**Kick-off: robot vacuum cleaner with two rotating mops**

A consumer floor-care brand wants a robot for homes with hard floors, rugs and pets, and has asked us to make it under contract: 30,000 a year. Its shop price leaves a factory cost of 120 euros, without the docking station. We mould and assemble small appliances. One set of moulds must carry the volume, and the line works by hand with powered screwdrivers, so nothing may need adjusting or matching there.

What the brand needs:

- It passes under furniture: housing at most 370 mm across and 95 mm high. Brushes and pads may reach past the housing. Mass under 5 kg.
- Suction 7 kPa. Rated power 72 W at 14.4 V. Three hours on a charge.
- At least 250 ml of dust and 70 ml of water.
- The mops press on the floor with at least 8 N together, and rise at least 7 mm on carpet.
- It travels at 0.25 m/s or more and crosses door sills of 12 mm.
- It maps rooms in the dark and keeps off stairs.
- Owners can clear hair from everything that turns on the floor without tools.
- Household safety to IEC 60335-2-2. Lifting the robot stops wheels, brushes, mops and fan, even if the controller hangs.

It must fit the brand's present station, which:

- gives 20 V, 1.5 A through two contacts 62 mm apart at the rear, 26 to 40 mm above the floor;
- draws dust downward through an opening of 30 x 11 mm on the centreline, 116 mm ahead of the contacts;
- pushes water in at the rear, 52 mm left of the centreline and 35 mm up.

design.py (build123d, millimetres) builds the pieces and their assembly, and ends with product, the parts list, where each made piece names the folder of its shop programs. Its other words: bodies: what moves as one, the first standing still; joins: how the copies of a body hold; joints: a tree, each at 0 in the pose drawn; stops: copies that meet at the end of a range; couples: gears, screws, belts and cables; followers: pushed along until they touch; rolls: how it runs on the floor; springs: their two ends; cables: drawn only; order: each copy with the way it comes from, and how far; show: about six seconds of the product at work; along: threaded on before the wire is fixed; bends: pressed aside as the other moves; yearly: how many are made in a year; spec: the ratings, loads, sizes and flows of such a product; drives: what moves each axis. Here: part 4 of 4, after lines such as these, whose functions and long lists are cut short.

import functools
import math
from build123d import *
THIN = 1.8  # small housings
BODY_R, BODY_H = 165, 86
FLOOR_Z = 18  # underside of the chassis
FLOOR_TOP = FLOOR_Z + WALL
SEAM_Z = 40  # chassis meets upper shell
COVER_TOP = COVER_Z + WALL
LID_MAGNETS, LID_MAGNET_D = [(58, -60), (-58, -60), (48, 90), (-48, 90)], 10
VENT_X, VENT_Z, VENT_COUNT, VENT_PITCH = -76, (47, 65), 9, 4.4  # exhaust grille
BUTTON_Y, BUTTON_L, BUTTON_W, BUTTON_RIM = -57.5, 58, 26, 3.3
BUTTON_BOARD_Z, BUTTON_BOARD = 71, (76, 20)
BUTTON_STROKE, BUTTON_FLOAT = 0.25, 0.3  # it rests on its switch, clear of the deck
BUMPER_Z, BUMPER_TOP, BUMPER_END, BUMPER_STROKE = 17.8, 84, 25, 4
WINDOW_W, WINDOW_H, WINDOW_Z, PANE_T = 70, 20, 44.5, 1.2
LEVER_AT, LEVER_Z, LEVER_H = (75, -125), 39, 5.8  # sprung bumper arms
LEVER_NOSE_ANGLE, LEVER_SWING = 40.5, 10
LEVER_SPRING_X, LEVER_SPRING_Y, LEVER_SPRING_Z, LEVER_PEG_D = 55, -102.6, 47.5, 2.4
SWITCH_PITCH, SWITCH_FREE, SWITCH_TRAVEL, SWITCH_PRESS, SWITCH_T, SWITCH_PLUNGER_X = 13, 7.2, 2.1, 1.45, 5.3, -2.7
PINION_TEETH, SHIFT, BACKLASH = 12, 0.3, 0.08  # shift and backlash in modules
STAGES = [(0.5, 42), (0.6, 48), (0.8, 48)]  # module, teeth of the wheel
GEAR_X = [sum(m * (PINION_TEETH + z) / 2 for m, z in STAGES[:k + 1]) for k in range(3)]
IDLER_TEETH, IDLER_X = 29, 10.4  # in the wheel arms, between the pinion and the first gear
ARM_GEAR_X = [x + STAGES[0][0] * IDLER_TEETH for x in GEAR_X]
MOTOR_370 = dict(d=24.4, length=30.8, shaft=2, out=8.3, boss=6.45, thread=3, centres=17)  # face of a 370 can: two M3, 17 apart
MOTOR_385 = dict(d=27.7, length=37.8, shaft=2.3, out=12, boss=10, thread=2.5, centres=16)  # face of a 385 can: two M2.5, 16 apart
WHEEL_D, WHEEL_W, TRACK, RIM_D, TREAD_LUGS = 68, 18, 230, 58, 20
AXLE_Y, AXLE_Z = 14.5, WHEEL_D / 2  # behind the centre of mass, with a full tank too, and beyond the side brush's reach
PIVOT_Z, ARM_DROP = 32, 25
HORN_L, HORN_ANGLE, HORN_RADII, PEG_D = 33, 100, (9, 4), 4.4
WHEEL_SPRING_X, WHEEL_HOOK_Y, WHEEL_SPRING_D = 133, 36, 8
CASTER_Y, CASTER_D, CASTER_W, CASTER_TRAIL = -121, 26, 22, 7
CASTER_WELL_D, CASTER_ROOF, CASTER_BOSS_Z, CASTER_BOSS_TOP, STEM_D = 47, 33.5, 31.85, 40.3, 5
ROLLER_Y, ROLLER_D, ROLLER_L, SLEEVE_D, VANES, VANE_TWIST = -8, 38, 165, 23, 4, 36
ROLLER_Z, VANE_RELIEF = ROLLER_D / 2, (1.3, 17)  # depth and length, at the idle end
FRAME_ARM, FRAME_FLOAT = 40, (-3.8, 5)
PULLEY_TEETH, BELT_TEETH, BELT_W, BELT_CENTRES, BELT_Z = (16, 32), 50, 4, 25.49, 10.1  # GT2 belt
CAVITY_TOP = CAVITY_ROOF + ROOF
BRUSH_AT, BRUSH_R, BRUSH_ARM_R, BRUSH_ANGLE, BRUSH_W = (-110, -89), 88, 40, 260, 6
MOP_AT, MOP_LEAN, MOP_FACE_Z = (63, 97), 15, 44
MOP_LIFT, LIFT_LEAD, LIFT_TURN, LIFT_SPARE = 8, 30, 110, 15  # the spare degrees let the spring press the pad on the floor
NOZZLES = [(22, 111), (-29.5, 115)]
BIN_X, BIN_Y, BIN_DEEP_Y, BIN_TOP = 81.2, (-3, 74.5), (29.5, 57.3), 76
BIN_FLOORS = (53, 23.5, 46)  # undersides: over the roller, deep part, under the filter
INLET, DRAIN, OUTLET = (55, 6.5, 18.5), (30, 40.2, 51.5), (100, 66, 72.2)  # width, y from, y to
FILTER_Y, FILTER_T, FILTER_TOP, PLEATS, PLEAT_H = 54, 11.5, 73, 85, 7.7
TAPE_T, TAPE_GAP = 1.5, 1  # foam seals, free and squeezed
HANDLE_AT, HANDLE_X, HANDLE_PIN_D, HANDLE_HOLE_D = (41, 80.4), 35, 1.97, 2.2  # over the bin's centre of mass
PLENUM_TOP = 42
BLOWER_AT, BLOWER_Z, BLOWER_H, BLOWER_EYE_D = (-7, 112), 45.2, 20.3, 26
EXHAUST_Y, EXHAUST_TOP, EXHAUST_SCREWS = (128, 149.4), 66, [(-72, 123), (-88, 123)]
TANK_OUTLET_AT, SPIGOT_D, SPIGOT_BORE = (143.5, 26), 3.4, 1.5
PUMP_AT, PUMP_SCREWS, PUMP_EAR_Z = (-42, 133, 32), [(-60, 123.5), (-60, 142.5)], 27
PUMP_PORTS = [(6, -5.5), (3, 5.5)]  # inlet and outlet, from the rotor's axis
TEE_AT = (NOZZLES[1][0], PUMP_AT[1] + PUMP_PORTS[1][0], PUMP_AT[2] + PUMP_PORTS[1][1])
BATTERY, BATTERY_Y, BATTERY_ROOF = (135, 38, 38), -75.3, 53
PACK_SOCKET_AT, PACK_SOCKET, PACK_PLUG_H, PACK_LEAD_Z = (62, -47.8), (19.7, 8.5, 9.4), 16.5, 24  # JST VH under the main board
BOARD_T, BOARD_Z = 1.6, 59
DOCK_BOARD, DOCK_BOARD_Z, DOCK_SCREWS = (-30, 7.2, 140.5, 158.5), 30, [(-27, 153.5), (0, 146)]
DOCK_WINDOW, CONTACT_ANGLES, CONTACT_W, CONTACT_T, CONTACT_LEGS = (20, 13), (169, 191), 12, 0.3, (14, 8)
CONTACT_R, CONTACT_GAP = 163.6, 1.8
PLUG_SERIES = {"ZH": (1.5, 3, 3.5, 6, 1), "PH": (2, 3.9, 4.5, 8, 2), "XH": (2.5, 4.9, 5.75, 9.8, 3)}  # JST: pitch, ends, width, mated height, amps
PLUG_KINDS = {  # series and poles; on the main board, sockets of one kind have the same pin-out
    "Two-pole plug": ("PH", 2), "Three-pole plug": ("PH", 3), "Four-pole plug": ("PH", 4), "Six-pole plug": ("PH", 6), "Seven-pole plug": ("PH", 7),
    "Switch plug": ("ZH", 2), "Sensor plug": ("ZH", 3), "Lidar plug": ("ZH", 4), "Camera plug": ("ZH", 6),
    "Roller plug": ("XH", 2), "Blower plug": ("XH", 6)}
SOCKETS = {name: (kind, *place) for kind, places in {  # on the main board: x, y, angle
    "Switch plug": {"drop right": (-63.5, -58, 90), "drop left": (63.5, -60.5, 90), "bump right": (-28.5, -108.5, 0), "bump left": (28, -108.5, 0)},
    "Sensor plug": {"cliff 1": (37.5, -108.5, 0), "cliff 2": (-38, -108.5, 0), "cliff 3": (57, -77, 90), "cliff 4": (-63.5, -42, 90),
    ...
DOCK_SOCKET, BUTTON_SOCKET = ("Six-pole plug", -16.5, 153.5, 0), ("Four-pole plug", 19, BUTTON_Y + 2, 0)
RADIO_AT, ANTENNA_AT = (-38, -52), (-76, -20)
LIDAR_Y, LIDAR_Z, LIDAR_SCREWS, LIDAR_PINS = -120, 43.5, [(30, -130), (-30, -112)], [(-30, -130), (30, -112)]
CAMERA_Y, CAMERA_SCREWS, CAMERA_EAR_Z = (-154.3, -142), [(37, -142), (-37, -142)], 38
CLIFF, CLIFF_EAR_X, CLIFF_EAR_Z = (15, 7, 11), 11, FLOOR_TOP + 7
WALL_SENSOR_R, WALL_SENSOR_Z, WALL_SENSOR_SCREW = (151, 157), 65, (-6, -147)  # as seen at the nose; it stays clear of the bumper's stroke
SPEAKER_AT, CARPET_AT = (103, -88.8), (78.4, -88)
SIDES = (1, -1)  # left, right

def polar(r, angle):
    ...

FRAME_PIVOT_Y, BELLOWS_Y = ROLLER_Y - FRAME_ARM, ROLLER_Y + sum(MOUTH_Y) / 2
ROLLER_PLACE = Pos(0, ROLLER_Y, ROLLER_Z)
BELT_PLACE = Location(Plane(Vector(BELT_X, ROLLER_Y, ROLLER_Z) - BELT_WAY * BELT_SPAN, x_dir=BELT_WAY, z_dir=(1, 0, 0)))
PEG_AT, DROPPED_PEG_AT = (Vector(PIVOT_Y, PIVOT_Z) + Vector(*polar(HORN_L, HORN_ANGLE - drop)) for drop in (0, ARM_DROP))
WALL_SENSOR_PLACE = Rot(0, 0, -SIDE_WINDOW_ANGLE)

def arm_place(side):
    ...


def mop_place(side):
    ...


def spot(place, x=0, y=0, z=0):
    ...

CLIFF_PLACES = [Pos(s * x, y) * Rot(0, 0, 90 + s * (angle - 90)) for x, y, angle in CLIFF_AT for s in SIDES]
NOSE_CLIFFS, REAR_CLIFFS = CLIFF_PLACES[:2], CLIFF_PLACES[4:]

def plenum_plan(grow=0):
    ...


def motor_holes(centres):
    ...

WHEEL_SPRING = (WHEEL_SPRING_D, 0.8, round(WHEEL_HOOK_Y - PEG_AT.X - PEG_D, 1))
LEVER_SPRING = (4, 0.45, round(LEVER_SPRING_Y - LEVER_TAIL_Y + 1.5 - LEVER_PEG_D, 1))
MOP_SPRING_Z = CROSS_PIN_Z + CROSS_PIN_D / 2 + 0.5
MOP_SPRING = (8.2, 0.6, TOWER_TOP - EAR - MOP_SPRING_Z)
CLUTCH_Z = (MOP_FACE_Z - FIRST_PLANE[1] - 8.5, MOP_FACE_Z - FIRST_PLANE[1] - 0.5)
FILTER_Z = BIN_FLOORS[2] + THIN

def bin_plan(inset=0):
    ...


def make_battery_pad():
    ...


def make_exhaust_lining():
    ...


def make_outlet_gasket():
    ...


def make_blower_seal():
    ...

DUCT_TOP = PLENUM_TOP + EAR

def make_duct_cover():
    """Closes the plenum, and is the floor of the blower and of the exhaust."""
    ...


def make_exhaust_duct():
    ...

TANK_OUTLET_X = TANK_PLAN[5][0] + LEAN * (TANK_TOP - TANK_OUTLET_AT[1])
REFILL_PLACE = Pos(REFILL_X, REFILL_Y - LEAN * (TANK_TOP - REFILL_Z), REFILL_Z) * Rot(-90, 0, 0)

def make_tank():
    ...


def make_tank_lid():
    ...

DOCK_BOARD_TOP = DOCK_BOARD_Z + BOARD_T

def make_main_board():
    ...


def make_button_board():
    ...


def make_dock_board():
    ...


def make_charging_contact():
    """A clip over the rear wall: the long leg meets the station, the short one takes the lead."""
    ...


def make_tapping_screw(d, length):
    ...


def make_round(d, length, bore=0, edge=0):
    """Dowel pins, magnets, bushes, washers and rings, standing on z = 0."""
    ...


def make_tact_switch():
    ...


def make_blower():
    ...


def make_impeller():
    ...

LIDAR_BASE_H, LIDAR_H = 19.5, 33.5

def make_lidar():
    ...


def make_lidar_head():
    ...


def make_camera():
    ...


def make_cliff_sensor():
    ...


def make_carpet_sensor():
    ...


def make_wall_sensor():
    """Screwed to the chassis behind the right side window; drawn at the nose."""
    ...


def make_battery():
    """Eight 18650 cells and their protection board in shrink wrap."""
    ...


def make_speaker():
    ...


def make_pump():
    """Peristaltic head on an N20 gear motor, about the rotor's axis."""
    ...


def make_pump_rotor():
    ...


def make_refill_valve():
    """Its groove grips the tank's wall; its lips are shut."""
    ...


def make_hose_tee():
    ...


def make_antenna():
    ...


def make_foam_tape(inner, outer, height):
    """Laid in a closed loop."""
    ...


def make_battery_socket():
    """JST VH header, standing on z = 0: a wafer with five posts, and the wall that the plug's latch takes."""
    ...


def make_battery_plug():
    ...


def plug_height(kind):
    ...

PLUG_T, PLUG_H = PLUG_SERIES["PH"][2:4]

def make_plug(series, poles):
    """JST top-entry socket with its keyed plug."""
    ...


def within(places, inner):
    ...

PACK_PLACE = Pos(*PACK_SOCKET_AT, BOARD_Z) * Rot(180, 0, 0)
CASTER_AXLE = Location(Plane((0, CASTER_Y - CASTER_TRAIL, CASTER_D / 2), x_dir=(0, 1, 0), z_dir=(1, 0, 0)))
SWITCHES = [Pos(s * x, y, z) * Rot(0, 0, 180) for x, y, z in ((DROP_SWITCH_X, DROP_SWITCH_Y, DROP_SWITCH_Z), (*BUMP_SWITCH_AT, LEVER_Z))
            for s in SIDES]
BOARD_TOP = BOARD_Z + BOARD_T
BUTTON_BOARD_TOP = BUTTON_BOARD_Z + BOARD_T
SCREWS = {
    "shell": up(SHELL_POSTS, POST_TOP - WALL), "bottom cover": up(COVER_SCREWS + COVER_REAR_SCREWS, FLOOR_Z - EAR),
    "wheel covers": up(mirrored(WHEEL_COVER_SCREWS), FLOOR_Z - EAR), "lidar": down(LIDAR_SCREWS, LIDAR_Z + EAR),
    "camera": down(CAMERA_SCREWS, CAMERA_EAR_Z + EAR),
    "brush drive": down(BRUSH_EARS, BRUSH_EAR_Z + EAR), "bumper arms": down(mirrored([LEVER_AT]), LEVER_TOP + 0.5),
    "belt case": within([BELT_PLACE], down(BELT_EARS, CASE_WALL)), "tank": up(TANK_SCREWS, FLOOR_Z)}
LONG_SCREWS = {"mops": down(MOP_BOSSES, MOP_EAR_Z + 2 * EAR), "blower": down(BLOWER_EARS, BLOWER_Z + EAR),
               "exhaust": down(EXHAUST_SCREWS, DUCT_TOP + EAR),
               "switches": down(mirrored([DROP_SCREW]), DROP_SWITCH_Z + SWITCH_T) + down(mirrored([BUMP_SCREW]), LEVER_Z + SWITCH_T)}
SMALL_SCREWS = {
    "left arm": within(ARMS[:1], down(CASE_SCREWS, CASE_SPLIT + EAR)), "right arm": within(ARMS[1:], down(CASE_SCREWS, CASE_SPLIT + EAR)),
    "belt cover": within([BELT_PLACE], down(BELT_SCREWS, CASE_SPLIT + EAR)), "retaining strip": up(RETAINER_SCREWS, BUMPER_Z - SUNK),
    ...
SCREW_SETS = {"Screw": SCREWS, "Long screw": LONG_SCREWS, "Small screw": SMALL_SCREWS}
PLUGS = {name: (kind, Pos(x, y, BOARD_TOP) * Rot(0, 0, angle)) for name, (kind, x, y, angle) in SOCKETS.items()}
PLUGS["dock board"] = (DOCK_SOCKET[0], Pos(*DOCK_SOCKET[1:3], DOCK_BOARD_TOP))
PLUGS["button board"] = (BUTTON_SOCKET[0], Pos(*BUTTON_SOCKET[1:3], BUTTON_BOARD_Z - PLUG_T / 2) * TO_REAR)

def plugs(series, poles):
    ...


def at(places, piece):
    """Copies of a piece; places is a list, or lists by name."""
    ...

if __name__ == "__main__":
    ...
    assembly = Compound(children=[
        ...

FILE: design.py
        Pos(0, 0, FILTER_TOP) * make_foam_tape(bin_plan(THIN + TAPE_GAP), bin_plan(THIN + TAPE_GAP - TAPE_T), BIN_TOP - FILTER_TOP),  # Bin seal-1
        Pos(0, 0, PLENUM_TOP - TAPE_GAP) * make_foam_tape(plenum_plan(0.2), plenum_plan(2.2), TAPE_T),  # Plenum seal-1
        Location() * make_duct_cover(),  # Duct cover-1
        Pos(0, 0, DUCT_TOP) * make_outlet_gasket(),  # Outlet gasket-1
        Pos(*BLOWER_AT, DUCT_TOP) * make_blower_seal(),  # Blower seal-1
        Pos(*BLOWER_AT, BLOWER_Z) * make_blower(),  # Blower-1
        Pos(*BLOWER_AT, BLOWER_Z) * make_impeller(),  # Impeller-1
        Location() * make_exhaust_duct(),  # Exhaust duct-1
        Pos(0, 0, EXHAUST_TOP - 3) * make_exhaust_lining(),  # Exhaust lining-1
        # Water
        Location() * make_tank(),  # Tank-1
        Location() * make_tank_lid(),  # Tank lid-1
        REFILL_PLACE * make_refill_valve(),  # Refill valve-1
        Pos(*TEE_AT) * make_hose_tee(),  # Hose tee-1
        Pos(*PUMP_AT) * make_pump(),  # Pump-1
        Pos(*PUMP_AT) * make_pump_rotor(),  # Pump rotor-1
        # Electrics
        Pos(0, BATTERY_Y, COVER_TOP) * make_battery(),  # Battery-1
        PACK_PLACE * make_battery_socket(),  # Battery socket-1
        PACK_PLACE * make_battery_plug(),  # Battery plug-1
        Pos(0, BATTERY_Y, BATTERY_ROOF - TAPE_T) * make_battery_pad(),  # Battery pad-1
        Pos(0, 0, BOARD_Z) * make_main_board(),  # Main board-1
        Pos(0, 0, BUTTON_BOARD_Z) * make_button_board(),  # Button board-1
        Pos(0, 0, DOCK_BOARD_Z) * make_dock_board(),  # Dock board-1
        *at(plugs("PH", 2), make_plug("PH", 2)),  # Two-pole plug
        *at(plugs("PH", 3), make_plug("PH", 3)),  # Three-pole plug
        *at(plugs("PH", 4), make_plug("PH", 4)),  # Four-pole plug
        *at(plugs("PH", 6), make_plug("PH", 6)),  # Six-pole plug
        *at(plugs("PH", 7), make_plug("PH", 7)),  # Seven-pole plug
        *at(plugs("ZH", 2), make_plug("ZH", 2)),  # Switch plug
        *at(plugs("ZH", 3), make_plug("ZH", 3)),  # Sensor plug
        *at(plugs("ZH", 4), make_plug("ZH", 4)),  # Lidar plug
        *at(plugs("ZH", 6), make_plug("ZH", 6)),  # Camera plug
        *at(plugs("XH", 2), make_plug("XH", 2)),  # Roller plug
        *at(plugs("XH", 6), make_plug("XH", 6)),  # Blower plug
        Pos(0, BUTTON_Y, BUTTON_BOARD_TOP) * make_tact_switch(),  # Tactile switch-1
        Pos(0, BUTTON_Y, BUTTON_BOARD_TOP + 2.8) * make_round(3.5, 2.2),  # Tactile switch button-1
        *at([Rot(0, 0, a) * Pos(0, -CONTACT_R, SEAM_Z) for a in CONTACT_ANGLES], make_charging_contact()),  # Charging contact
        Pos(0, LIDAR_Y, LIDAR_Z) * make_lidar(),  # Lidar-1
        Pos(0, LIDAR_Y, LIDAR_Z) * make_lidar_head(),  # Lidar head-1
        Location() * make_camera(),  # Camera-1
        *at(within(CLIFF_PLACES, [Pos(0, 0, FLOOR_TOP)]), make_cliff_sensor()),  # Cliff sensor
        Pos(*CARPET_AT, FLOOR_TOP) * make_carpet_sensor(),  # Carpet sensor-1
        WALL_SENSOR_PLACE * make_wall_sensor(),  # Wall sensor-1
        Pos(*ANTENNA_AT, CAVITY_TOP) * make_antenna(),  # Antenna-1
        Pos(*SPEAKER_AT, FLOOR_TOP) * make_speaker(),  # Speaker-1
        # Thread-forming screws
        *at(SCREWS, make_tapping_screw(2.9, 9.5)),  # Screw
        *at(LONG_SCREWS, make_tapping_screw(2.9, 13)),  # Long screw
        *at(SMALL_SCREWS, make_tapping_screw(2.2, 6.5)),  # Small screw
    ])


# ---------------------------------------------------------------- product

WHITE, GREY, BLACK = "white plastic", "#9a9da2 plastic", "black plastic"
MADE = {  # material, finish: pieces
    ("PC-ABS", WHITE): ["Chassis", "Bottom cover", "Rear cover", "Left wheel cover", "Right wheel cover", "Upper shell", "Lid", "Bumper",
                        "Retaining strip"],
    ("ABS", WHITE): ["Mop disc", "Duct cover", "Exhaust duct"],
    ("ABS", GREY): ["Roller guard", "Wheel hub", "Bin handle", "Filter frame"],
    ("PA6-GF30", "#55585c plastic"): ["Left gear case", "Right gear case", "Gear cover", "Belt case", "Belt cover", "Mop case", "Mop base",
                                      "Roller core"],
    ("PC-ABS", GREY): ["Roller frame"],
    ("ABS", "clear"): ["Bin", "Bin lid"],
    ("PC", WHITE): ["Button"], ("PC", "#4a4746 plastic"): ["Button rim"], ("PC", BLACK): ["Dark strip", "Dock window", "Side window"],
    ("acrylic", "clear"): ["Camera window"],
    ("acetal (POM)", "#f0ede0 plastic"): ["Pinion", "Roller pinion", "Second gear", "Roller pulley", "Roller cap", "Left bumper arm",
                                          "Right bumper arm"],
    ("PA6", "#d9d2b8 plastic"): ["Idler gear", "First gear", "Wheel gear", "Belt gear", "Left mop gear", "Right mop gear"],
    ("PA6", BLACK): ["Caster fork", "Caster wheel"], ("PA6", "#6e6a70 plastic"): ["Brush hub"], ("TPU", "#6e6a70 rubber"): ["Brush arms"],
    ("PP", "#dfe8ee plastic"): ["Tank", "Tank lid"],
    ("TPE", "black rubber"): ["Tyre"], ("rubber EPDM", "black rubber"): ["Guard lip", "Blower seal", "Bellows"],
    ("silicone", "#3f7fc4 rubber"): ["Roller vanes"], ("silicone", "black rubber"): ["Inlet flap", "Emptying flap"],
    ("foam", "black foam"): ["Filter foam", "Inlet gasket", "Outlet gasket", "Exhaust lining", "Battery pad"],
    ("felt", "grey felt"): ["Felt washer", "Mop pad"],
    ("cold-heading steel C10C", "nickel steel"): ["Axle", "Caster stem"],
    ("stainless steel 430", "stainless steel"): ["Mop spindle"], ("stainless steel 420", "stainless steel"): ["Key sleeve"],  # 430 holds a magnet
    ("spring steel", "steel"): ["Wheel spring", "Bumper spring", "Mop spring"],
    ("phosphor bronze", "gold"): ["Charging contact"],
    ("FR4", "green"): ["Main board", "Button board", "Dock board"]}


def unit(name, grams, finish, material="plastic", **more):
    return {"bought": name, "grams": grams, "finish": finish, "material": material, **more}


def motor_unit(piece, can, name, grams, shaft_grams):
    d = can["thread"]
    threads = [{"male": False, "d": d, "pitch": {2.5: 0.45, 3: 0.5}[d], "from": [x, y, 0], "to": [x, y, -3.5]} for x, y in motor_holes(can["centres"])]
    return {piece: unit(name, grams, "zinc steel", "steel", threads=threads), piece + " shaft": unit(name, shaft_grams, "steel", "steel")}


MICROSWITCH = "sealed snap-action microswitch, pin plunger with 2.1 mm travel, 0.75 N, M3 mounting, 1 A 24 V, solder tags"
TACTILE = "tactile push switch PTS645, surface mount, 1.6 N, 12 V 50 mA"
BRUSH_DRIVE = "side brush gear motor 14.4 V 2 W, 50:1, 180 rpm, 0.03 N m, square shaft with a snap neck"
BLOWER = "brushless motor 14.4 V 45 W with blower, 7 kPa, driver and speed signal"
LIDAR = "time-of-flight lidar 5 V 1 W, closed housing, coaxial motor, 6 Hz"
PUMP = "peristaltic pump with N20 gear motor 14.4 V 1 W, 60 rpm"
BOUGHT = {
    "Screw": {"bought": "TAPPING 2.9x9.5"}, "Long screw": {"bought": "TAPPING 2.9x13"}, "Small screw": {"bought": "TAPPING 2.2x6.5"},
    # The machine screws have a locking patch
    "Motor screw": {"bought": "ISO7045 M3x5"}, "Roller motor screw": {"bought": "ISO7045 M2.5x5"},
    "Washer": {"bought": "ISO7089 M3"}, "Caster clip": {"bought": "DIN6799 4"},
    "Gear pin": {"bought": "ISO2338 2x14"}, "Pivot pin": {"bought": "ISO2338 4x8"},
    "Lid magnet": {"bought": f"MAGNET {LID_MAGNET_D}x2"}, "Mop magnet": {"bought": "MAGNET 4x2"}, "Bin magnet": {"bought": "MAGNET 8x3"},
    "Bearing inner ring": {"bought": "BEARING 688"}, "Bearing outer ring": {"bought": "BEARING 688"},
    "Cross pin": unit("coiled spring pin ISO 8750 2 x 14, heavy, stainless", 0.3, "steel", "stainless spring steel 301"),
    "Handle pin": unit("grooved pin ISO 8740 2 x 8", 0.2, "steel", "steel"),
    "Caster pin": unit("dowel pin 3 x 26, stainless", 1.4, "steel", "stainless steel"),
    "Thrust washer": unit("thrust washer 5 x 9 x 0.5, PTFE", 0.05, WHITE, "PTFE"),
    "Flap retainer": unit("push-on retainer for a 3.2 stud, stainless", 0.08, "steel", "stainless spring steel 301", flexible=True),
    "Axle bush": unit("sintered bronze bush 6 x 10 x 10, ribbed outside", 3.3, "bronze", "sintered bronze"),
    "Roller clutch": unit("roller clutch 8 x 12 x 8 with plain bearings and a serrated cup, 0.8 N m", 2.6, "steel", "steel"),
    "Lip seal": unit("shaft seal 8 x 12 x 3, NBR", 0.4, "black rubber", "rubber NBR"),
    "Hook tape": unit("self-adhesive ring of hook tape 116 x 98", 0.8, WHITE, "fabric"),
    "Spring shim": unit("shim washer 6 x 9 x 0.5, stainless", 0.14, "steel", "stainless steel"),
    "Belt": unit(f"timing belt round-tooth 2 mm, {BELT_W} wide, endless, {2 * BELT_TEETH} long, {BELT_TEETH} teeth", 0.6, "black rubber", "rubber",
                 flexible=True),
    "Bristles": unit("tuft of nylon bristles 6 x 55", 0.3, "#77727a plastic", "PA6", flexible=True),
    **motor_unit("Wheel motor", MOTOR_370, "brushed DC motor 370, 14.4 V 4 W, 6000 rpm, 6 mN m, knurled shaft, with Hall encoder", 58, 2),
    **motor_unit("Mop motor", MOTOR_370, "brushed DC motor 370, 14.4 V 6 W, 11500 rpm, 5 mN m, knurled shaft", 54, 0.35),
    **motor_unit("Roller motor", MOTOR_385, "brushed DC motor 385, 14.4 V 9 W, 11000 rpm, 9 mN m, knurled shaft", 76, 0.6),
    "Brush gear motor": unit(BRUSH_DRIVE, 55, GREY),
    "Brush shaft": unit(BRUSH_DRIVE, 3, WHITE),
    "Blower": unit(BLOWER, 125, BLACK), "Impeller": unit(BLOWER, 25, GREY),
    "Lidar": unit(LIDAR, 35, BLACK), "Lidar head": unit(LIDAR, 12, GREY),
    "Pump": unit(PUMP, 28, GREY), "Pump rotor": unit(PUMP, 2, WHITE),
    "Microswitch": unit(MICROSWITCH, 0.9, BLACK, "pbt"), "Microswitch plunger": unit(MICROSWITCH, 0.01, "red plastic", "pbt"),
    "Tactile switch": unit(TACTILE, 0.25, BLACK, "pa6"), "Tactile switch button": unit(TACTILE, 0.03, GREY, "pom"),
    "Battery": unit("lithium-ion battery pack 4S2P 14.4 V 7000 mAh with protection board and thermistor", 420, "#2f6fc0 plastic"),
    "Antenna": unit("self-adhesive foil antenna 2.4 GHz with coaxial lead", 0.3, BLACK),
    "Camera": unit("camera and line laser module 5 V 1.5 W, USB", 22, WHITE),
    "Cliff sensor": unit("infrared cliff sensor module 3.3 V", 2, BLACK), "Wall sensor": unit("infrared wall sensor module 3.3 V", 2, BLACK),
    "Carpet sensor": unit("ultrasonic carpet sensor module 3.3 V", 3, "aluminium"),
    "Lift sensor": unit("reflective optical sensor module 3.3 V", 0.6, "green plastic"),
    "Speaker": unit("voice loudspeaker 28 mm, film cone, 8 ohm, 1 W", 5.5, "zinc steel", "steel"),
    "Refill valve": unit("duckbill refill valve 6 mm, silicone", 0.6, "grey rubber", "silicone"),
    **{f"{seal} seal": unit(f"self-adhesive foam tape {width} x {TAPE_T}", 0.3, "black foam", "foam")
       for seal, width in (("Filter", 6), ("Bin", 3), ("Plenum", 2))},
    "Battery socket": unit("JST VH 5-pole header, 10 A a pole", 1.2, "#efe9d6 plastic", "pa6"),
    "Battery plug": unit("JST VH 5-pole keyed plug on the pack's lead, 10 A a pole", 1.5, "#efe9d6 plastic", "pa6"),
    "Hose tee": unit("hose tee for 2 mm bore, with screw eye, POM", 0.25, WHITE, "pom"),
    "Filter mesh": unit("nylon pre-filter mesh, 80 mesh", 0.5, "white", "fabric"),
    "Filter pleats": unit("pleated H13 filter medium", 4, "white", "paper"),
    **{kind: unit(f"JST {series} {n}-pole socket and keyed plug, {PLUG_SERIES[series][4]} A a pole", round(0.075 * n * PLUG_SERIES[series][0], 1),
                  "#efe9d6 plastic", "pa6") for kind, (series, n) in PLUG_KINDS.items()}}
PIECES = {name: {"folder": name.lower().replace(" ", "_"), "material": material, "finish": finish} for (material, finish), names in MADE.items()
          for name in names}
PIECES["Charging contact"]["flexible"] = True


def copies(piece, *numbers):
    return [f"{piece}-{n}" for n in numbers]


def one(*pieces, n=1):
    return [f"{piece}-{n}" for piece in pieces]


def screws(what):
    for piece, sets in SCREW_SETS.items():
        holds = [name for name, places in sets.items() for _ in places]
        if what in holds:
            return [f"{piece}-{k}" for k, name in enumerate(holds, 1) if name == what]


def plug(name):
    kind = PLUGS[name][0]
    return f"{kind}-{[other for other, (same, _) in PLUGS.items() if same == kind].index(name) + 1}"


def hinge(name, on, where, axis, **more):
    return {"name": name, "type": "hinge", "on": on, "moves": name, "at": list(where), "axis": axis, **more}


def slide(name, on, where, axis, travel, **more):
    return {"name": name, "type": "slide", "on": on, "moves": name, "at": list(where), "axis": axis, "range": travel, **more}


def put(what, way=None, travel=90):
    return {"put": what, "from": list(way), "travel": travel} if way else {"put": what}


def group(name, *steps):
    return {"group": name, "steps": list(steps)}


X, Y, Z = [1, 0, 0], [0, 1, 0], [0, 0, 1]
ABOVE, BELOW, AHEAD, BEHIND, LEFT, RIGHT = Z, [0, 0, -1], [0, -1, 0], Y, X, [-1, 0, 0]

BODIES = {
    "chassis": ["Chassis-1"],
    "lid": ["Lid-1", *copies("Lid magnet", 5, 6, 7, 8)],
    "button": one("Button", "Tactile switch button"),
    "bumper": [*one("Bumper", "Retaining strip", "Dark strip", "Camera window"), *copies("Side window", 1, 2), *screws("retaining strip")],
    "caster": one("Caster fork", "Caster stem", "Caster clip", "Caster pin", "Thrust washer"), "caster wheel": ["Caster wheel-1"],
    "roller frame": [*one("Roller frame", "Roller guard", "Guard lip", "Roller cap", "Bearing inner ring", "Felt washer", "Belt case", "Belt cover",
                          "Roller motor", "Belt", "Bellows"),
                     "Bearing outer ring-2", "Gear pin-9", *copies("Roller motor screw", 1, 2), *screws("belt case"), *screws("belt cover")],
    "roller": [*one("Roller core", "Roller vanes", "Roller pulley", "Bearing outer ring"), *one("Bearing inner ring", "Felt washer", n=2)],
    "belt gear": ["Belt gear-1"], "roller rotor": one("Roller motor shaft", "Roller pinion"),
    "side brush": [*one("Brush shaft", "Brush hub", "Brush arms"), *copies("Bristles", 1, 2, 3)],
    "impeller": ["Impeller-1"], "lidar head": ["Lidar head-1"], "pump rotor": ["Pump rotor-1"],
    "bin": [*one("Bin", "Bin lid", "Inlet flap", "Emptying flap", "Filter frame", "Filter mesh", "Filter foam", "Filter pleats", "Filter seal",
                 "Bin seal", "Bin magnet"),
            *copies("Flap retainer", 1, 2, 3, 4)],
    "bin handle": ["Bin handle-1", *copies("Handle pin", 1, 2)]}
JOINTS = [
    slide("lid", "chassis", (0, 0, BODY_H), Z, [0, 120], loose=True),  # four pairs of magnets hold it down, and it holds the bin
    slide("bin", "chassis", (0, 40, BIN_TOP), Z, [0, 70], loose=True, after={"lid": 120}),
    hinge("bin handle", "bin", (0, *HANDLE_AT), X, range=[0, 180], holds_by="hand"),
    # The switch's own button follows only the stroke, not the float above it
    slide("button", "chassis", (0, BUTTON_Y, BODY_H), BELOW, [-BUTTON_FLOAT, BUTTON_STROKE], holds_by=one("Tactile switch", "Tactile switch button")),
    slide("bumper", "chassis", (0, -BODY_R, WINDOW_Z), Y, [0, BUMPER_STROKE]),
    hinge("caster", "chassis", (0, CASTER_Y, CASTER_BOSS_Z), Z), hinge("caster wheel", "caster", spot(CASTER_AXLE), X),
    hinge("roller frame", "chassis", (0, FRAME_PIVOT_Y, ROLLER_Z), X, range=list(FRAME_FLOAT), holds_by="load", lifted=True),
    hinge("roller", "roller frame", spot(ROLLER_PLACE), X), hinge("belt gear", "roller frame", spot(BELT_PLACE, GEAR_X[0], 0, 6), X),
    hinge("roller rotor", "roller frame", spot(BELT_PLACE), X),
    hinge("side brush", "chassis", (*BRUSH_AT, FLOOR_Z), Z), hinge("impeller", "chassis", (*BLOWER_AT, BLOWER_Z + BLOWER_H), Z),
    hinge("lidar head", "chassis", (0, LIDAR_Y, LIDAR_Z + LIDAR_BASE_H), Z), hinge("pump rotor", "chassis", PUMP_AT, X)]
STOPS = [
    {"joint": "bumper", "at": 0, "between": one("Bumper", "Upper shell")},
    {"joint": "bumper", "at": BUMPER_STROKE, "between": one("Bumper", "Upper shell")},
    {"joint": "button", "at": -BUTTON_FLOAT, "between": one("Button", "Upper shell")},
    {"joint": "button", "at": BUTTON_STROKE, "between": one("Tactile switch button", "Tactile switch")},
    {"joint": "roller frame", "at": FRAME_FLOAT[0], "between": one("Roller frame", "Bottom cover")},
    {"joint": "roller frame", "at": FRAME_FLOAT[1], "between": one("Roller frame", "Chassis")},
    {"joint": "bin handle", "at": 0, "between": one("Bin handle", "Bin lid")},
    {"joint": "bin handle", "at": 180, "between": one("Bin handle", "Bin lid")}]
RATIOS = [teeth / PINION_TEETH for _, teeth in STAGES]
COUPLES = [{"follows": "belt gear", "drive": "roller", "between": one("Belt gear", "Roller pulley"), "belt": "Belt-1"},
           {"follows": "roller rotor", "drive": "belt gear", "ratio": -RATIOS[0], "between": one("Roller pinion", "Belt gear")}]
DRIVES = [
    {"joint": "roller", "by": one("Roller motor", "Roller motor shaft"), "rated": 0.054, "peak": 0.12, "speed": 8100},
    {"joint": "side brush", "by": one("Brush gear motor", "Brush shaft"), "rated": 0.03, "peak": 0.06, "speed": 1080},
    {"joint": "impeller", "by": one("Blower", "Impeller"), "rated": 0.01, "peak": 0.015, "speed": 180000},
    {"joint": "lidar head", "by": one("Lidar", "Lidar head"), "rated": 0.001, "peak": 0.002, "speed": 2160},
    {"joint": "pump rotor", "by": one("Pump", "Pump rotor"), "rated": 0.04, "peak": 0.1, "speed": 360}]
FOLLOWERS, SPRINGS = [], []


def joined(how, host, *guests):
    return [[guest, host, how] for guest in guests]


JOINS = [
    *joined("glue", "Chassis-1", *one("Speaker", "Carpet sensor", "Dock window", "Battery pad", "Inlet gasket", "Antenna", "Plenum seal")),
    ["Bellows-1", "Roller frame-1", "glue"],  # its bead is pressed into the chassis's groove as well
    ["Battery plug-1", "Battery socket-1", "press"],  # held by its sprung contacts and a latch
    *joined("glue", "Upper shell-1", "Button rim-1", *copies("Lid magnet", 1, 2, 3, 4)), *joined("glue", "Lid-1", *copies("Lid magnet", 5, 6, 7, 8)),
    *joined("glue", "Bumper-1", *one("Dark strip", "Camera window"), *copies("Side window", 1, 2)),
    ["Caster stem-1", "Caster fork-1", "press"], ["Caster pin-1", "Caster fork-1", "snap"], ["Caster clip-1", "Caster stem-1", "snap"],
    ["Roller guard-1", "Roller frame-1", "snap"],
    ["Guard lip-1", "Roller guard-1", "glue"], ["Roller vanes-1", "Roller core-1", "overmould"],
    ["Bearing outer ring-1", "Roller core-1", "press"], ["Bearing inner ring-1", "Roller cap-1", "press"],
    ["Bearing inner ring-2", "Roller pulley-1", "press"],
    *joined("press", "Belt case-1", "Bearing outer ring-2", "Gear pin-9"), ["Gear pin-9", "Belt cover-1", "press"],
    ["Roller pinion-1", "Roller motor shaft-1", "press"],
    ["Brush hub-1", "Brush shaft-1", "snap"],
    *joined("overmould", "Brush arms-1", "Brush hub-1", *copies("Bristles", 1, 2, 3)),
    ["Bin lid-1", "Bin-1", "snap"], ["Bin seal-1", "Bin lid-1", "glue"], ["Bin magnet-1", "Bin-1", "glue"],
    *joined("press", "Bin-1", *one("Inlet flap", "Emptying flap")), *joined("clamp", "Bin-1", *copies("Flap retainer", 1, 2, 3, 4)),
    *joined("glue", "Filter frame-1", *one("Filter pleats", "Filter seal")), ["Filter foam-1", "Filter frame-1", "press"],
    ["Filter mesh-1", "Filter foam-1", "glue"],
    *joined("press", "Bin handle-1", *copies("Handle pin", 1, 2)),
    *joined("glue", "Duct cover-1", *one("Outlet gasket", "Blower seal")), ["Exhaust lining-1", "Exhaust duct-1", "glue"],
    ["Tank-1", "Tank lid-1", "weld"], ["Refill valve-1", "Tank-1", "snap"],
    *joined("solder", "Main board-1", "Battery socket-1", *map(plug, SOCKETS)), [plug("dock board"), "Dock board-1", "solder"],
    *joined("solder", "Button board-1", plug("button board"), "Tactile switch-1")]
ARM_STEPS, MOP_STEPS = [], []


def gearbox(name, box, place, on, axis, output, output_gear, motor, idler=False):
    """Bodies, joints and couples of the three stages; box numbers the copies."""
    first, second, _ = ARM_GEAR_X if idler else GEAR_X
    stages = [(f"{name} second gear", f"Second gear-{box}", second, RATIOS[2]), (f"{name} first gear", f"First gear-{box}", first, RATIOS[1])]
    if idler:
        stages.append((f"{name} idler", f"Idler gear-{box}", IDLER_X, STAGES[0][1] / IDLER_TEETH))
    stages.append((f"{name} rotor", f"Pinion-{box}", 0, IDLER_TEETH / PINION_TEETH if idler else RATIOS[0]))
    for body, gear, x, ratio in stages:
        BODIES[body] = [gear]
        JOINTS.append(hinge(body, on, spot(place, x, 0, 6), axis))
        COUPLES.append({"follows": body, "drive": output, "ratio": -ratio, "between": [gear, output_gear]})
        output, output_gear = body, gear
    BODIES[output].append(motor[1])
    JOINS.append([output_gear, motor[1], "press"])


for n, (s, side) in enumerate(zip(SIDES, ("left", "right")), 1):
    Side, out, inward = side.capitalize(), [s, 0, 0], [-s, 0, 0]

    # Wheel on its sprung arm
    arm, wheel, case, motor = f"{side} arm", f"{side} wheel", f"{Side} gear case-1", one("Wheel motor", "Wheel motor shaft", n=n)
    gear_pins, motor_screws = copies("Gear pin", 2 * n - 1, 2 * n, 9 + n), copies("Motor screw", 2 * n - 1, 2 * n)
    BODIES[arm] = [case, motor[0], *one("Gear cover", "Axle bush", "Pivot pin", n=n), *gear_pins, *motor_screws, *screws(arm)]
    BODIES[wheel] = one("Wheel hub", "Tyre", "Axle", "Wheel gear", n=n)
    JOINTS += [hinge(arm, "chassis", spot(arm_place(s)), X, range=[-ARM_DROP, 0], holds_by="load", lifted=True),
               hinge(wheel, arm, (s * TRACK / 2, AXLE_Y, AXLE_Z), X)]
    gearbox(wheel, n, arm_place(s), arm, X, wheel, f"Wheel gear-{n}", motor, idler=True)
    STOPS += [{"joint": arm, "at": end, "between": [case, "Chassis-1"]} for end in (-ARM_DROP, 0)]
    DRIVES.append({"joint": wheel, "by": motor, "rated": 0.26, "peak": 0.6, "speed": 505})
    SPRINGS.append({"copy": f"Wheel spring-{n}", "from": [arm, [s * WHEEL_SPRING_X, PEG_AT.X + PEG_D / 2, PEG_AT.Y]],
                    "to": ["chassis", [s * WHEEL_SPRING_X, PEG_AT.X + PEG_D / 2 + WHEEL_SPRING[2], PEG_AT.Y]]})
    JOINS += [[f"Axle bush-{n}", case, "press"], [f"Pivot pin-{n}", f"Gear cover-{n}", "press"], [f"Tyre-{n}", f"Wheel hub-{n}", "overmould"],
              *joined("press", f"Axle-{n}", *one("Wheel hub", "Wheel gear", n=n)),
              *joined("press", case, *gear_pins), *joined("press", f"Gear cover-{n}", *gear_pins)]
    ARM_STEPS += [
        group(wheel, put([f"Wheel hub-{n}"]), put([f"Tyre-{n}"], inward, 30)),
        group(arm, put([case]), put([f"Axle bush-{n}"], out, 30), put(motor, inward, 50), put(motor_screws, out, 30), put([f"Pinion-{n}"], out, 30),
              put(gear_pins, out, 30),
              put([f"@{wheel}"], inward, 50), put([f"Axle-{n}"], inward, 60),
              put([f"Idler gear-{n}"], out, 30), put([f"First gear-{n}"], out, 30), put([f"Wheel gear-{n}"], out, 30),
              put([f"Second gear-{n}"], out, 30), put([f"Gear cover-{n}"], out, 30), put(screws(arm), out, 30), put([f"Pivot pin-{n}"], out, 30)),
        put([f"@{arm}"], BELOW), put([f"{Side} wheel cover-1"], BELOW, 40)]

    # Switches, and the bumper's arm
    lever = f"{side} bumper arm"
    BODIES[lever] = [f"{Side} bumper arm-1"]
    JOINTS.append(hinge(lever, "chassis", (s * LEVER_AT[0], LEVER_AT[1], LEVER_Z), [0, 0, s], range=[0, LEVER_SWING]))
    FOLLOWERS.append({"joint": lever, "between": [f"{Side} bumper arm-1", "Bumper-1"], "toward": -1})
    spring_y = LEVER_SPRING_Y - LEVER_PEG_D / 2
    SPRINGS.append({"copy": f"Bumper spring-{n}", "from": [lever, [s * LEVER_SPRING_X, spring_y - LEVER_SPRING[2], LEVER_SPRING_Z]],
                    "to": ["chassis", [s * LEVER_SPRING_X, spring_y, LEVER_SPRING_Z]]})
    for body, k, pressed, by in ((f"{side} drop switch", n, 0, case), (f"{side} bump switch", n + 2, SWITCH_PRESS, f"{Side} bumper arm-1")):
        BODIES[body] = [f"Microswitch plunger-{k}"]
        JOINTS.append(slide(body, "chassis", spot(SWITCHES[k - 1], SWITCH_PLUNGER_X, SWITCH_FREE, SWITCH_T / 2), Y,
                            [-pressed, SWITCH_TRAVEL - pressed]))
        FOLLOWERS.append({"joint": body, "between": [f"Microswitch plunger-{k}", by], "toward": -1})

    # Mop and its lift. In reverse the clutch holds the sleeve, so the gear turns under the cross pin and lifts the spindle
    box, mop, turn, lift, cam = n + 2, f"{side} mop", f"{side} mop sleeve", f"{side} mop lift", f"{Side} mop gear-1"
    centre, motor, ends = [s * MOP_AT[0], MOP_AT[1]], one("Mop motor", "Mop motor shaft", n=n), (-s * LIFT_SPARE, s * LIFT_TURN)
    gear_pins = copies("Gear pin", 2 * box - 1, 2 * box)
    BODIES[mop], BODIES[turn] = [cam], [f"Key sleeve-{n}"]
    BODIES[lift] = one("Mop spindle", "Cross pin", "Mop disc", "Hook tape", "Mop pad", "Mop magnet", "Spring shim", n=n)
    JOINTS += [hinge(mop, "chassis", (*centre, CLUTCH_Z[1]), Z), hinge(turn, mop, (*centre, CLUTCH_Z[1]), Z, range=sorted(ends), lifted=True),
               slide(lift, turn, (*centre, CLUTCH_Z[1]), Z, [-LIFT_SPARE * LIFT_LEAD / 360, MOP_LIFT], lifted=True)]
    FOLLOWERS.append({"joint": lift, "between": [f"Cross pin-{n}", cam], "toward": -1})
    gearbox(mop, box, mop_place(s), "chassis", Z, mop, cam, motor)
    STOPS += [{"joint": turn, "at": end, "between": [f"Cross pin-{n}", cam]} for end in ends]
    DRIVES.append({"joint": mop, "by": motor, "rated": 0.2, "peak": 0.5, "speed": 1080})
    SPRINGS.append({"copy": f"Mop spring-{n}", "from": [lift, [*centre, MOP_SPRING_Z]], "to": ["chassis", [*centre, MOP_SPRING_Z + MOP_SPRING[2]]]})
    JOINS += [*joined("press", f"Mop base-{n}", *one("Roller clutch", "Lip seal", n=n), *gear_pins), [f"Lift sensor-{n}", f"Mop case-{n}", "glue"],
              [f"Cross pin-{n}", f"Mop spindle-{n}", "press"],
              *joined("glue", f"Mop disc-{n}", *one("Mop magnet", "Hook tape", n=n)), [f"Mop magnet-{n}", f"Mop spindle-{n}", "magnet"],
              [f"Mop pad-{n}", f"Mop disc-{n}", "press"]]  # stretched over the hub, and held by hook and loop
    # The gears go onto their pins in the base, open side up; the case with the motor closes the box on the bench
    MOP_STEPS += [
        group(f"{side} mop case", put([f"Mop case-{n}"]), put(motor, ABOVE, 40), put(copies("Motor screw", 2 * box - 1, 2 * box), BELOW, 30),
              put([f"Pinion-{box}"], BELOW, 30), put([f"Lift sensor-{n}"], ABOVE, 20)),
        group(mop, put([f"Mop base-{n}"]), put(gear_pins, ABOVE, 30),
              *[put([piece], ABOVE, 30) for piece in one("Lip seal", "Roller clutch", "Key sleeve", n=n)],
              put([f"Second gear-{box}"], ABOVE, 30), put([f"First gear-{box}"], ABOVE, 30), put([cam], ABOVE, 40), put([f"Mop spindle-{n}"], BELOW, 60),
              put([f"Cross pin-{n}"], (*polar(1, 90 - s * MOP_LEAN), 0), 40), put([f"Spring shim-{n}"], ABOVE, 30), put([f"Mop spring-{n}"], ABOVE, 40),
              put([f"@{side} mop case"], ABOVE, 50), put(screws(mop), BELOW, 30)),
        put([f"@{mop}"], ABOVE)]

ORDER = [
    put(["Chassis-1"]),
    put([*copies("Cliff sensor", 1, 2, 3, 4, 5, 6), *one("Wall sensor", "Carpet sensor", "Speaker", "Dock window", "Antenna"),
         *copies("Charging contact", 1, 2)], ABOVE),
    put(["Battery pad-1"], BELOW),
    put(screws("cliff sensors") + screws("wall sensor"), ABOVE), put(one("Inlet gasket", "Plenum seal"), ABOVE),
    group("caster", put(["Caster fork-1"]), put(["Caster stem-1"], BELOW, 40), put(["Thrust washer-1"], ABOVE, 20)),
    put(["@caster"], BELOW, 50), {"put": ["Caster clip-1"], "path": [[-8, 0, 0], [0, 0, 50]]},
    group("caster wheel", put(["Caster wheel-1"]), put(["Caster pin-1"], LEFT, 50)), put(["@caster wheel"], BELOW, 40),
    group("roller module", put(["Belt case-1"]), put(one("Bearing inner ring", "Bearing outer ring", n=2), LEFT, 30),
          put(one("Roller motor", "Roller motor shaft"), RIGHT, 40),
          put(copies("Roller motor screw", 1, 2), LEFT, 30), put(["Roller pinion-1"], LEFT, 30), put(["Gear pin-9"], LEFT, 30),
          put(["Belt gear-1"], LEFT, 30),
          put(["Roller pulley-1"], LEFT, 40), put(["Belt-1"], LEFT, 30), put(["Felt washer-2"], RIGHT, 20), put(["Roller frame-1"], RIGHT, 70),
          put(screws("belt case"), LEFT, 30),
          put(["Belt cover-1"], LEFT, 30), put(screws("belt cover"), LEFT, 30), put(["Bellows-1"], ABOVE, 50)),
    put(["@roller module"], BELOW),
    *ARM_STEPS, put(screws("wheel covers"), BELOW, 30), put(copies("Wheel spring", 1, 2), ABOVE, 30),
    *[put(one("Microswitch", "Microswitch plunger", n=k), ABOVE, 50) for k in (1, 2, 3, 4)], put(screws("switches"), ABOVE),
    put(one("Brush gear motor", "Brush shaft"), ABOVE), put(screws("brush drive"), ABOVE),
    *MOP_STEPS, put(screws("mops"), ABOVE),
    group("dock board", put(["Dock board-1"]), put([plug("dock board")], ABOVE, 20)), put(["@dock board"], ABOVE), put(screws("dock board"), ABOVE),
    put(one("Pump", "Pump rotor"), ABOVE), put(screws("pump"), ABOVE), put(["Hose tee-1"], ABOVE), put(screws("hose tee"), ABOVE),
    group("tank", put(["Tank-1"]), put(["Refill valve-1"], BEHIND, 20), put(["Tank lid-1"], ABOVE, 20)),
    put(["@tank"], ABOVE), put(screws("tank"), BELOW, 30),
    put(["Duct cover-1"], ABOVE), put(one("Outlet gasket", "Blower seal"), ABOVE), put(one("Blower", "Impeller"), ABOVE),
    put(screws("blower"), ABOVE),
    group("exhaust", put(["Exhaust duct-1"]), put(["Exhaust lining-1"], BELOW, 30)), put(["@exhaust"], ABOVE), put(screws("exhaust"), ABOVE),
    put(one("Left bumper arm", "Right bumper arm"), ABOVE), put(copies("Washer", 1, 2), ABOVE), put(screws("bumper arms"), ABOVE),
    put(copies("Bumper spring", 1, 2), ABOVE),
    put(["Camera-1"], ABOVE), put(screws("camera"), ABOVE), put(one("Lidar", "Lidar head"), ABOVE), put(screws("lidar"), ABOVE),
    group("main board", put(["Main board-1"]), put([plug(name) for name in SOCKETS], ABOVE, 20), put(["Battery socket-1"], BELOW, 20)),
    put(["@main board"], ABOVE), put(screws("main board"), ABOVE),
    group("button board", put(["Button board-1"]), put(one("Tactile switch", "Tactile switch button"), ABOVE, 20),
          put([plug("button board")], BELOW, 20)),
    group("upper shell", put(["Upper shell-1"]), put(["Button rim-1", *copies("Lid magnet", 1, 2, 3, 4)], ABOVE, 20), put(["Button-1"], BELOW, 50),
          put(["@button board"], BELOW, 50), put(screws("button board"), BELOW, 50)),
    put(["@upper shell"], ABOVE), put(screws("shell"), BELOW),
    group("bumper", put(["Bumper-1"]), put(one("Dark strip", "Camera window"), AHEAD, 110),
          put(["Side window-1"], LEFT, 20), put(["Side window-2"], RIGHT, 20)),
    {"put": ["@bumper"], "path": [[0, 0, 2], [0, -200, 0]]}, put(["Retaining strip-1"], BELOW, 40), put(screws("retaining strip"), BELOW, 30),
    put(["Battery-1"], BELOW, 60), put(["Battery plug-1"], BELOW, 50), put(["Bottom cover-1"], BELOW, 40), put(screws("bottom cover"), BELOW, 30),
    put(["Rear cover-1"], BELOW, 40), put(screws("rear cover"), BELOW, 30),
    group("roller", put(["Roller core-1"]), put(["Roller vanes-1"], LEFT, 170), put(one("Bearing inner ring", "Bearing outer ring"), RIGHT, 20),
          put(["Felt washer-1"], RIGHT, 20), put(["Roller cap-1"], RIGHT, 20)),
    {"put": ["@roller"], "path": [[-5, 0, 0], [0, 0, -50]]},
    group("guard", put(["Roller guard-1"]), put(["Guard lip-1"], BELOW, 20)), put(["@guard"], BELOW, 30),
    group("brush", put(["Brush hub-1", *copies("Bristles", 1, 2, 3)]), put(["Brush arms-1"], ABOVE, 20)),
    put(["@brush"], BELOW, 30),
    *[step for n in (1, 2) for step in (group(f"pad {n}", put([f"Mop disc-{n}"]), put([f"Mop magnet-{n}"], ABOVE, 20),
                                              put([f"Hook tape-{n}"], BELOW, 20), put([f"Mop pad-{n}"], BELOW, 20)), put([f"@pad {n}"], BELOW, 30))],
    group("filter", put(["Filter frame-1"]), put(["Filter seal-1"], BEHIND, 20),
          *[put([f"Filter {layer}-1"], AHEAD, 20) for layer in ("pleats", "foam", "mesh")]),
    group("bin lid", put(["Bin lid-1"]), put(["Bin seal-1"], BELOW, 30)),

    group("bin", put(["Bin-1"]), put(["Inlet flap-1"], ABOVE, 40), put(["Emptying flap-1", "Bin magnet-1"], BELOW, 40),
          put(copies("Flap retainer", 1, 2), ABOVE, 40),
          put(copies("Flap retainer", 3, 4), BELOW, 20), put(["@filter"], ABOVE, 40), put(["@bin lid"], ABOVE, 20),
          put(["Bin handle-1"], ABOVE, 20), put(["Handle pin-1"], LEFT, 60), put(["Handle pin-2"], RIGHT, 60)),
    put(["@bin"], ABOVE),
    group("lid", put(["Lid-1"]), put(copies("Lid magnet", 5, 6, 7, 8), BELOW, 20)), put(["@lid"], ABOVE, 20)]

# Harness: a lead rises from its plug on the main board to a height, then runs through its corners
SERVICE_LOOP = [(12, -24, 76), (-44, -24, 76), (-44, -34, 76), (26, -34, 76), (26, -44, 76), (-30, -44, 76), (-30, -44, 66), (-30, -34, 66),
                (19, -34, BUTTON_BOARD_Z - PLUG_T / 2)]  # 260 of lead: the shell stands on edge beside the chassis while it is plugged in
LEADS = {  # socket: diameter, colour, height, corners
    "wheel left": (2, "red", 75, [(90.5, -65, 75), (90.5, -65, 36.2)]), "wheel right": (2, "red", 75, [(-90.5, -65, 75), (-90.5, -65, 36.2)]),
    "roller": (2, "red", 76.6, [(46, -25.3, 76.6), (46, -25.3, 65.2)]),
    "side brush": (2, "red", 75, [(-80.5, -89, 75), (-80.5, -89, 51.5)]),
    "mop left": (2, "red", 76.3, [(29.5, -14, 76.3), (92, -14, 76.3), (92, 84.5, 76.3), (108.5, 84.5, 76.3)]),
    "mop right": (2, "red", 76.3, [(-100, -23, 76.3), (-100, 84.5, 76.3), (-108.5, 84.5, 76.3)]),
    "blower": (2, "red", 76.6, [(-88.7, -13.5, 75.5), (-88.7, -13.5, 62), (-88.7, 112, 62), (-57, 112, 62), (-57, 112, 74.6), (-26.5, 112, 74.6)]),
    "pump": (1.6, "red", 71.5, [(-39, -20.5, 76), (-92.5, -20.5, 76), (-92.5, 114, 76), (-92.5, 114, 33), (-92.5, 130, 33), (-80, 130, 33)]),
    "dock": (2, "yellow", 75, [(-50.5, -7.5, 75), (-88.7, -7.5, 75), (-88.7, 126.5, 75), (DOCK_SOCKET[1], 126.5, 75), (*DOCK_SOCKET[1:3], 75),
                               (*DOCK_SOCKET[1:3], DOCK_BOARD_TOP + PLUG_H)]),
    "lift left": (1.6, "grey", 74, [(55, -37, 74), (72, -37, 76.4), (96, -37, 76.4), (96, 97, 71.5), (66, 97, 74)]),
    "lift right": (1.6, "grey", 74, [(-88.7, -33, 72), (-88.7, 88, 72), (-66, 97, 74)]),
    "drop left": (1.6, "blue", 74, [(112.4, -60.5, 74), (112.4, -35.5, 74), (112.4, -35.5, 64.5)]),
    "drop right": (1.6, "blue", 74, [(-112.4, -58, 74), (-112.4, -35.5, 74), (-112.4, -35.5, 64.5)]),
    "bump left": (1.6, "blue", 74, [(36.9, -115.5, 74), (36.9, -115.5, 42.5)]),
    "bump right": (1.6, "blue", 74, [(-36.9, -115.5, 74), (-36.9, -115.5, 42.5)]),
    **{f"cliff {n}": (1.6, "grey", 74, [(SOCKETS[f"cliff {n}"][1], -120, 74), (x, -120, 51.5), (x, y, 51.5), (x, y, FLOOR_TOP + CLIFF[2])])
       for n, (x, y, _) in enumerate(map(spot, NOSE_CLIFFS), 1)},
    **{f"cliff {n}": (1.6, "grey", 72.5, [(s * 102, SOCKETS[f"cliff {n}"][2], 72.5), (s * 102, y, 72.5), (x, y, 72.5), (x, y, FLOOR_TOP + CLIFF[2])])
       for n, s, (x, y, _) in zip((3, 4), SIDES, map(spot, CLIFF_PLACES[2:4]))},
    **{f"cliff {n}": (1.6, "grey", 72.5, [(s * 98.5, SOCKETS[f"cliff {n}"][2], 72.5), (s * 98.5, 62, 72.5), (s * 124, 62, 72.5), (x, y, 72.5),
                                          (x, y, FLOOR_TOP + CLIFF[2])]) for n, s, (x, y, _) in zip((5, 6), SIDES, map(spot, REAR_CLIFFS))},
    "wall": (1.6, "grey", 72.5, [(-125, -50.5, 72.5), spot(WALL_SENSOR_PLACE, 4, -WALL_SENSOR_R[0], 72.5)]),
    "carpet": (1.6, "grey", 77, [(*CARPET_AT, 75), (*CARPET_AT, FLOOR_TOP + 10)]),
    "speaker": (1.6, "yellow", 74, [(60, -100.5, 74), (*SPEAKER_AT, 74), (*SPEAKER_AT, FLOOR_TOP + 5)]),
    "camera": (2, "yellow", 75.5, [(23, -93.5, 75.5), (23, -116, 75.5), (23, -116, 48), (23, CAMERA_Y[1], 48)]),
    "lidar": (1.6, "yellow", 74, [(-14.7, -105.3, 74), (-14.7, -105.3, LIDAR_Z + LIDAR_BASE_H)]),
    "button": (1.6, "grey", 76, [*SERVICE_LOOP, (19, BUTTON_SOCKET[2] + PLUG_H, BUTTON_BOARD_Z - PLUG_T / 2)])}
LEAD_ENDS = {"wheel left": "left arm", "wheel right": "right arm", "roller": "roller frame"}
PACK_LEAD = [(*PACK_SOCKET_AT, BOARD_Z - PACK_PLUG_H), (*PACK_SOCKET_AT, PACK_LEAD_Z), (PACK_SOCKET_AT[0], BATTERY_Y + BATTERY[1] / 2, PACK_LEAD_Z)]
CONTACT_PADS = [(5.2, 150.2), (-26, 144)]  # on the dock board
CONTACT_LEADS = [[(*CONTACT_PADS[0], DOCK_BOARD_TOP), (*CONTACT_PADS[0], 36.5), (9.5, 158.3, 36.5), (21.5, 158.3, 35), (29, 159.7, 35)],
                 [(*CONTACT_PADS[1], DOCK_BOARD_TOP), (*CONTACT_PADS[1], 36.5), (-31.5, 156.5, 36.5), (-31.5, 159.3, 35)]]
HOSE_D, NOZZLE_TOP = 4, FLOOR_TOP + 3.6
PUMP_IN, PUMP_OUT = ((PUMP_AT[0] + 3.5, PUMP_AT[1] + y, PUMP_AT[2] + z) for y, z in PUMP_PORTS)
HOSES = [[(TANK_OUTLET_X - 4.5, *TANK_OUTLET_AT), (13.5, *TANK_OUTLET_AT), (6, 140.8, 26), (-7.5, 140.8, 26), (-36, *PUMP_IN[1:]), PUMP_IN],
         [PUMP_OUT, (TEE_AT[0] - 6, *TEE_AT[1:])],
         [(TEE_AT[0] + 6, *TEE_AT[1:]), (NOZZLES[0][0], *TEE_AT[1:]), (*NOZZLES[0], TEE_AT[2]), (*NOZZLES[0], NOZZLE_TOP)],
         [(TEE_AT[0], TEE_AT[1] - 6.5, TEE_AT[2]), (*NOZZLES[1], TEE_AT[2]), (*NOZZLES[1], NOZZLE_TOP)]]


def cable(d, colour, corners, end="chassis", shift=0, core=1):
    """Straight runs, with bends of 3.05 diameters' radius at the corners."""
    points = [Vector(c) + Vector(1, 1, 1) * shift for c in corners]
    ways = [(b - a).normalized() for a, b in zip(points, points[1:])]
    through = [(points[0], ways[0])]
    for corner, before, after in zip(points[1:], ways, ways[1:]):
        back = 3.05 * d * math.tan(math.radians(before.get_angle(after)) / 2)
        through += [(corner - before * back, before), (corner + after * back, after)]
    through.append((points[-1], ways[-1]))
    through = [(p, way) for k, (p, way) in enumerate(through) if k == 0 or (p - through[k - 1][0]).length > 0.5]
    bodies = ["chassis"] * (len(through) - 1) + [end]
    return {"d": round(core * d, 1), "finish": f"{colour} rubber",
            "through": [[body, [round(v, 2) for v in p], [round(v, 3) for v in way]] for body, (p, way) in zip(bodies, through)]}


def lead(name, d, colour, height, corners):
    """The feed and the return, side by side; a lead's further cores lie between them."""
    way = [(*SOCKETS[name][1:3], BOARD_TOP + plug_height(SOCKETS[name][0])), (*SOCKETS[name][1:3], height), *corners]
    return [cable(d, finish, way, LEAD_ENDS.get(name, "chassis"), s * 0.21 * d, 0.6) for s, finish in zip(SIDES, (colour, "black"))]


CABLES = [core for name, route in LEADS.items() for core in lead(name, *route)]
CABLES += [cable(d, colour, [(x + aside, y, z) for x, y, z in PACK_LEAD])
           for d, colour, aside in ((2.4, "red", -2), (1.2, "white", 0), (2.4, "black", 2))]
CABLES.append(cable(1.1, "grey", [(-32, -45, BOARD_TOP + 3.2), (-32, -45, 69), (-56, -39.5, 66), (ANTENNA_AT[0], -39.5, 66), (*ANTENNA_AT, 60),
                                  (*ANTENNA_AT, CAVITY_TOP + 1.2)]))
# The contacts' leads are soldered; the last four are the silicone water hoses, stretched over their spigots
CABLES += [cable(1.4, colour, corners) for colour, corners in zip(("red", "black"), CONTACT_LEADS)] + [cable(HOSE_D, "white", corners)
    for corners in HOSES]

product = {
    "name": "Robot vacuum cleaner with two rotating mops",
    "yearly": 30000,
    "pieces": {**PIECES, **BOUGHT},
    "bodies": BODIES, "joins": JOINS, "joints": JOINTS, "stops": STOPS, "couples": COUPLES, "followers": FOLLOWERS, "springs": SPRINGS,
    "drives": DRIVES,
    "bends": [["Bellows-1", "Chassis-1"]],
    "rolls": {"along": AHEAD, "wheels": [["left wheel", "Tyre-1"], ["right wheel", "Tyre-2"], ["caster wheel", "Caster wheel-1"]]},
    # Rails: VBAT 14.4 V, 10 A at the most, from the pack's protection board through two VH poles a side (10 A each) and fuse F1, 12 A;
    #   VMOT, 9.2 A with every drive at its limit, from VBAT through switch Q4; +5V, 2 A from step-down U2; +3V3, 0.8 A from U3;
    #   STANDBY 3.3 V, 20 mA from U4, for the button; CHARGE 20 V, 1.5 A from the station through the contacts, lead "dock" and fuse F2.
    # Charging: U12 gives 1.3 A up to 16.8 V and ends the charge; the pack's thermistor, on the middle VH pole, stops it outside 0 to 45 C.
    #   U1 senses the station's voltage; A1 reads the charger's state and can refuse a charge.
    #   The station feeds U2 through D1, and the pack feeds it through D10 when the robot is away, so that U12 measures the pack's current alone.
    # On and off: the button or the station enables U2, and U1 then holds it on. After a long press U1 lets go, and under 0.1 mA is left.
    # Each lead has its socket's name; a core bears what its pole does (ZH 1 A, PH 2 A, XH 3 A), and "blower" has two cores a side.
    # Wheel motors: H-bridges U5, U6 (limited to 0.7 A), leads "wheel left", "wheel right", which also carry the Hall encoders to U1's timers.
    # Mop motors: H-bridges U7, U8 (limited to 1 A), leads "mop left", "mop right"; their lift sensors: U1's inputs, "lift left", "lift right".
    # Roller motor: bridge U13 (limited to 2 A), "roller". Side brush: bridge U14 (limited to 0.6 A), "side brush". U1's ADC reads both shunts,
    #   and a brush that stays at its limit for half a second is stopped as jammed. Pump: Q3 behind resettable fuse F3 (0.1 A), "pump".
    # Blower: its own driver (3.1 A), speed and tacho on U1, "blower". When everything runs, U1 slows it to 37.5 W,
    #   less what the boards and the loudspeaker take. All these drives hang on VMOT; none has a brake.
    # Lidar: +5V and U1's UART, "lidar". Camera: +5V and the USB of module A1, "camera". Speaker: amplifier U9, "speaker". Antenna: coaxial to A1.
    # Cliff, wall and carpet sensors: +3V3 and U1's ADC, "cliff 1" to "cliff 6", "wall", "carpet". Dock receivers: U1's inputs, "dock".
    # Bumper and wheel-drop switches: U1's inputs, "bump left", "bump right", "drop left", "drop right".
    # Stop: the button, "button", and either drop switch pull down STOP, which opens Q4 without the controller and so cuts all eight drives.
    #   STOP also falls when U1's watchdog resets it.
    "cables": CABLES, "order": ORDER,
    "show": [
        {"move": {"button": BUTTON_STROKE}, "seconds": 0.3}, {"move": {"button": 0}, "seconds": 0.2},
        {"move": {"roll": 300, "side brush": 1080, "roller": 2160, "left mop": 720, "right mop": -720, "lidar head": 1440, "impeller": 3600,
                  "pump rotor": 360}, "seconds": 3, "steady": True},
        {"move": {"bumper": BUMPER_STROKE}, "seconds": 0.3},
        {"move": {"bumper": 0, "roll": 200, "left mop sleeve": LIFT_TURN, "right mop sleeve": -LIFT_TURN, "left mop": 720 - LIFT_TURN,
                  "right mop": LIFT_TURN - 720, "side brush": 1440, "lidar head": 2160}, "seconds": 1.2},
        {"move": {"roll": 350, "side brush": 1800, "roller": 3600, "lidar head": 2880, "impeller": 7200}, "seconds": 1.2, "steady": True}],
    "spec": {"size": [330, 330, BODY_H], "grams": 4200, "volts": 14.4, "watts": 72, "run_hours": 3,
             "flows": [{"of": "air", "bar": 0.07, "in": [0, ROLLER_Y + 22, 12], "out": [0, sum(INLET[1:]) / 2, BIN_FLOORS[0] + 0.5], "bore": 8},
                       {"of": "air", "bar": 0.07, "in": [0, sum(OUTLET[1:]) / 2, FILTER_Z + 5], "out": [VENT_X, 135, sum(VENT_Z) / 2], "bore": 5}]}}
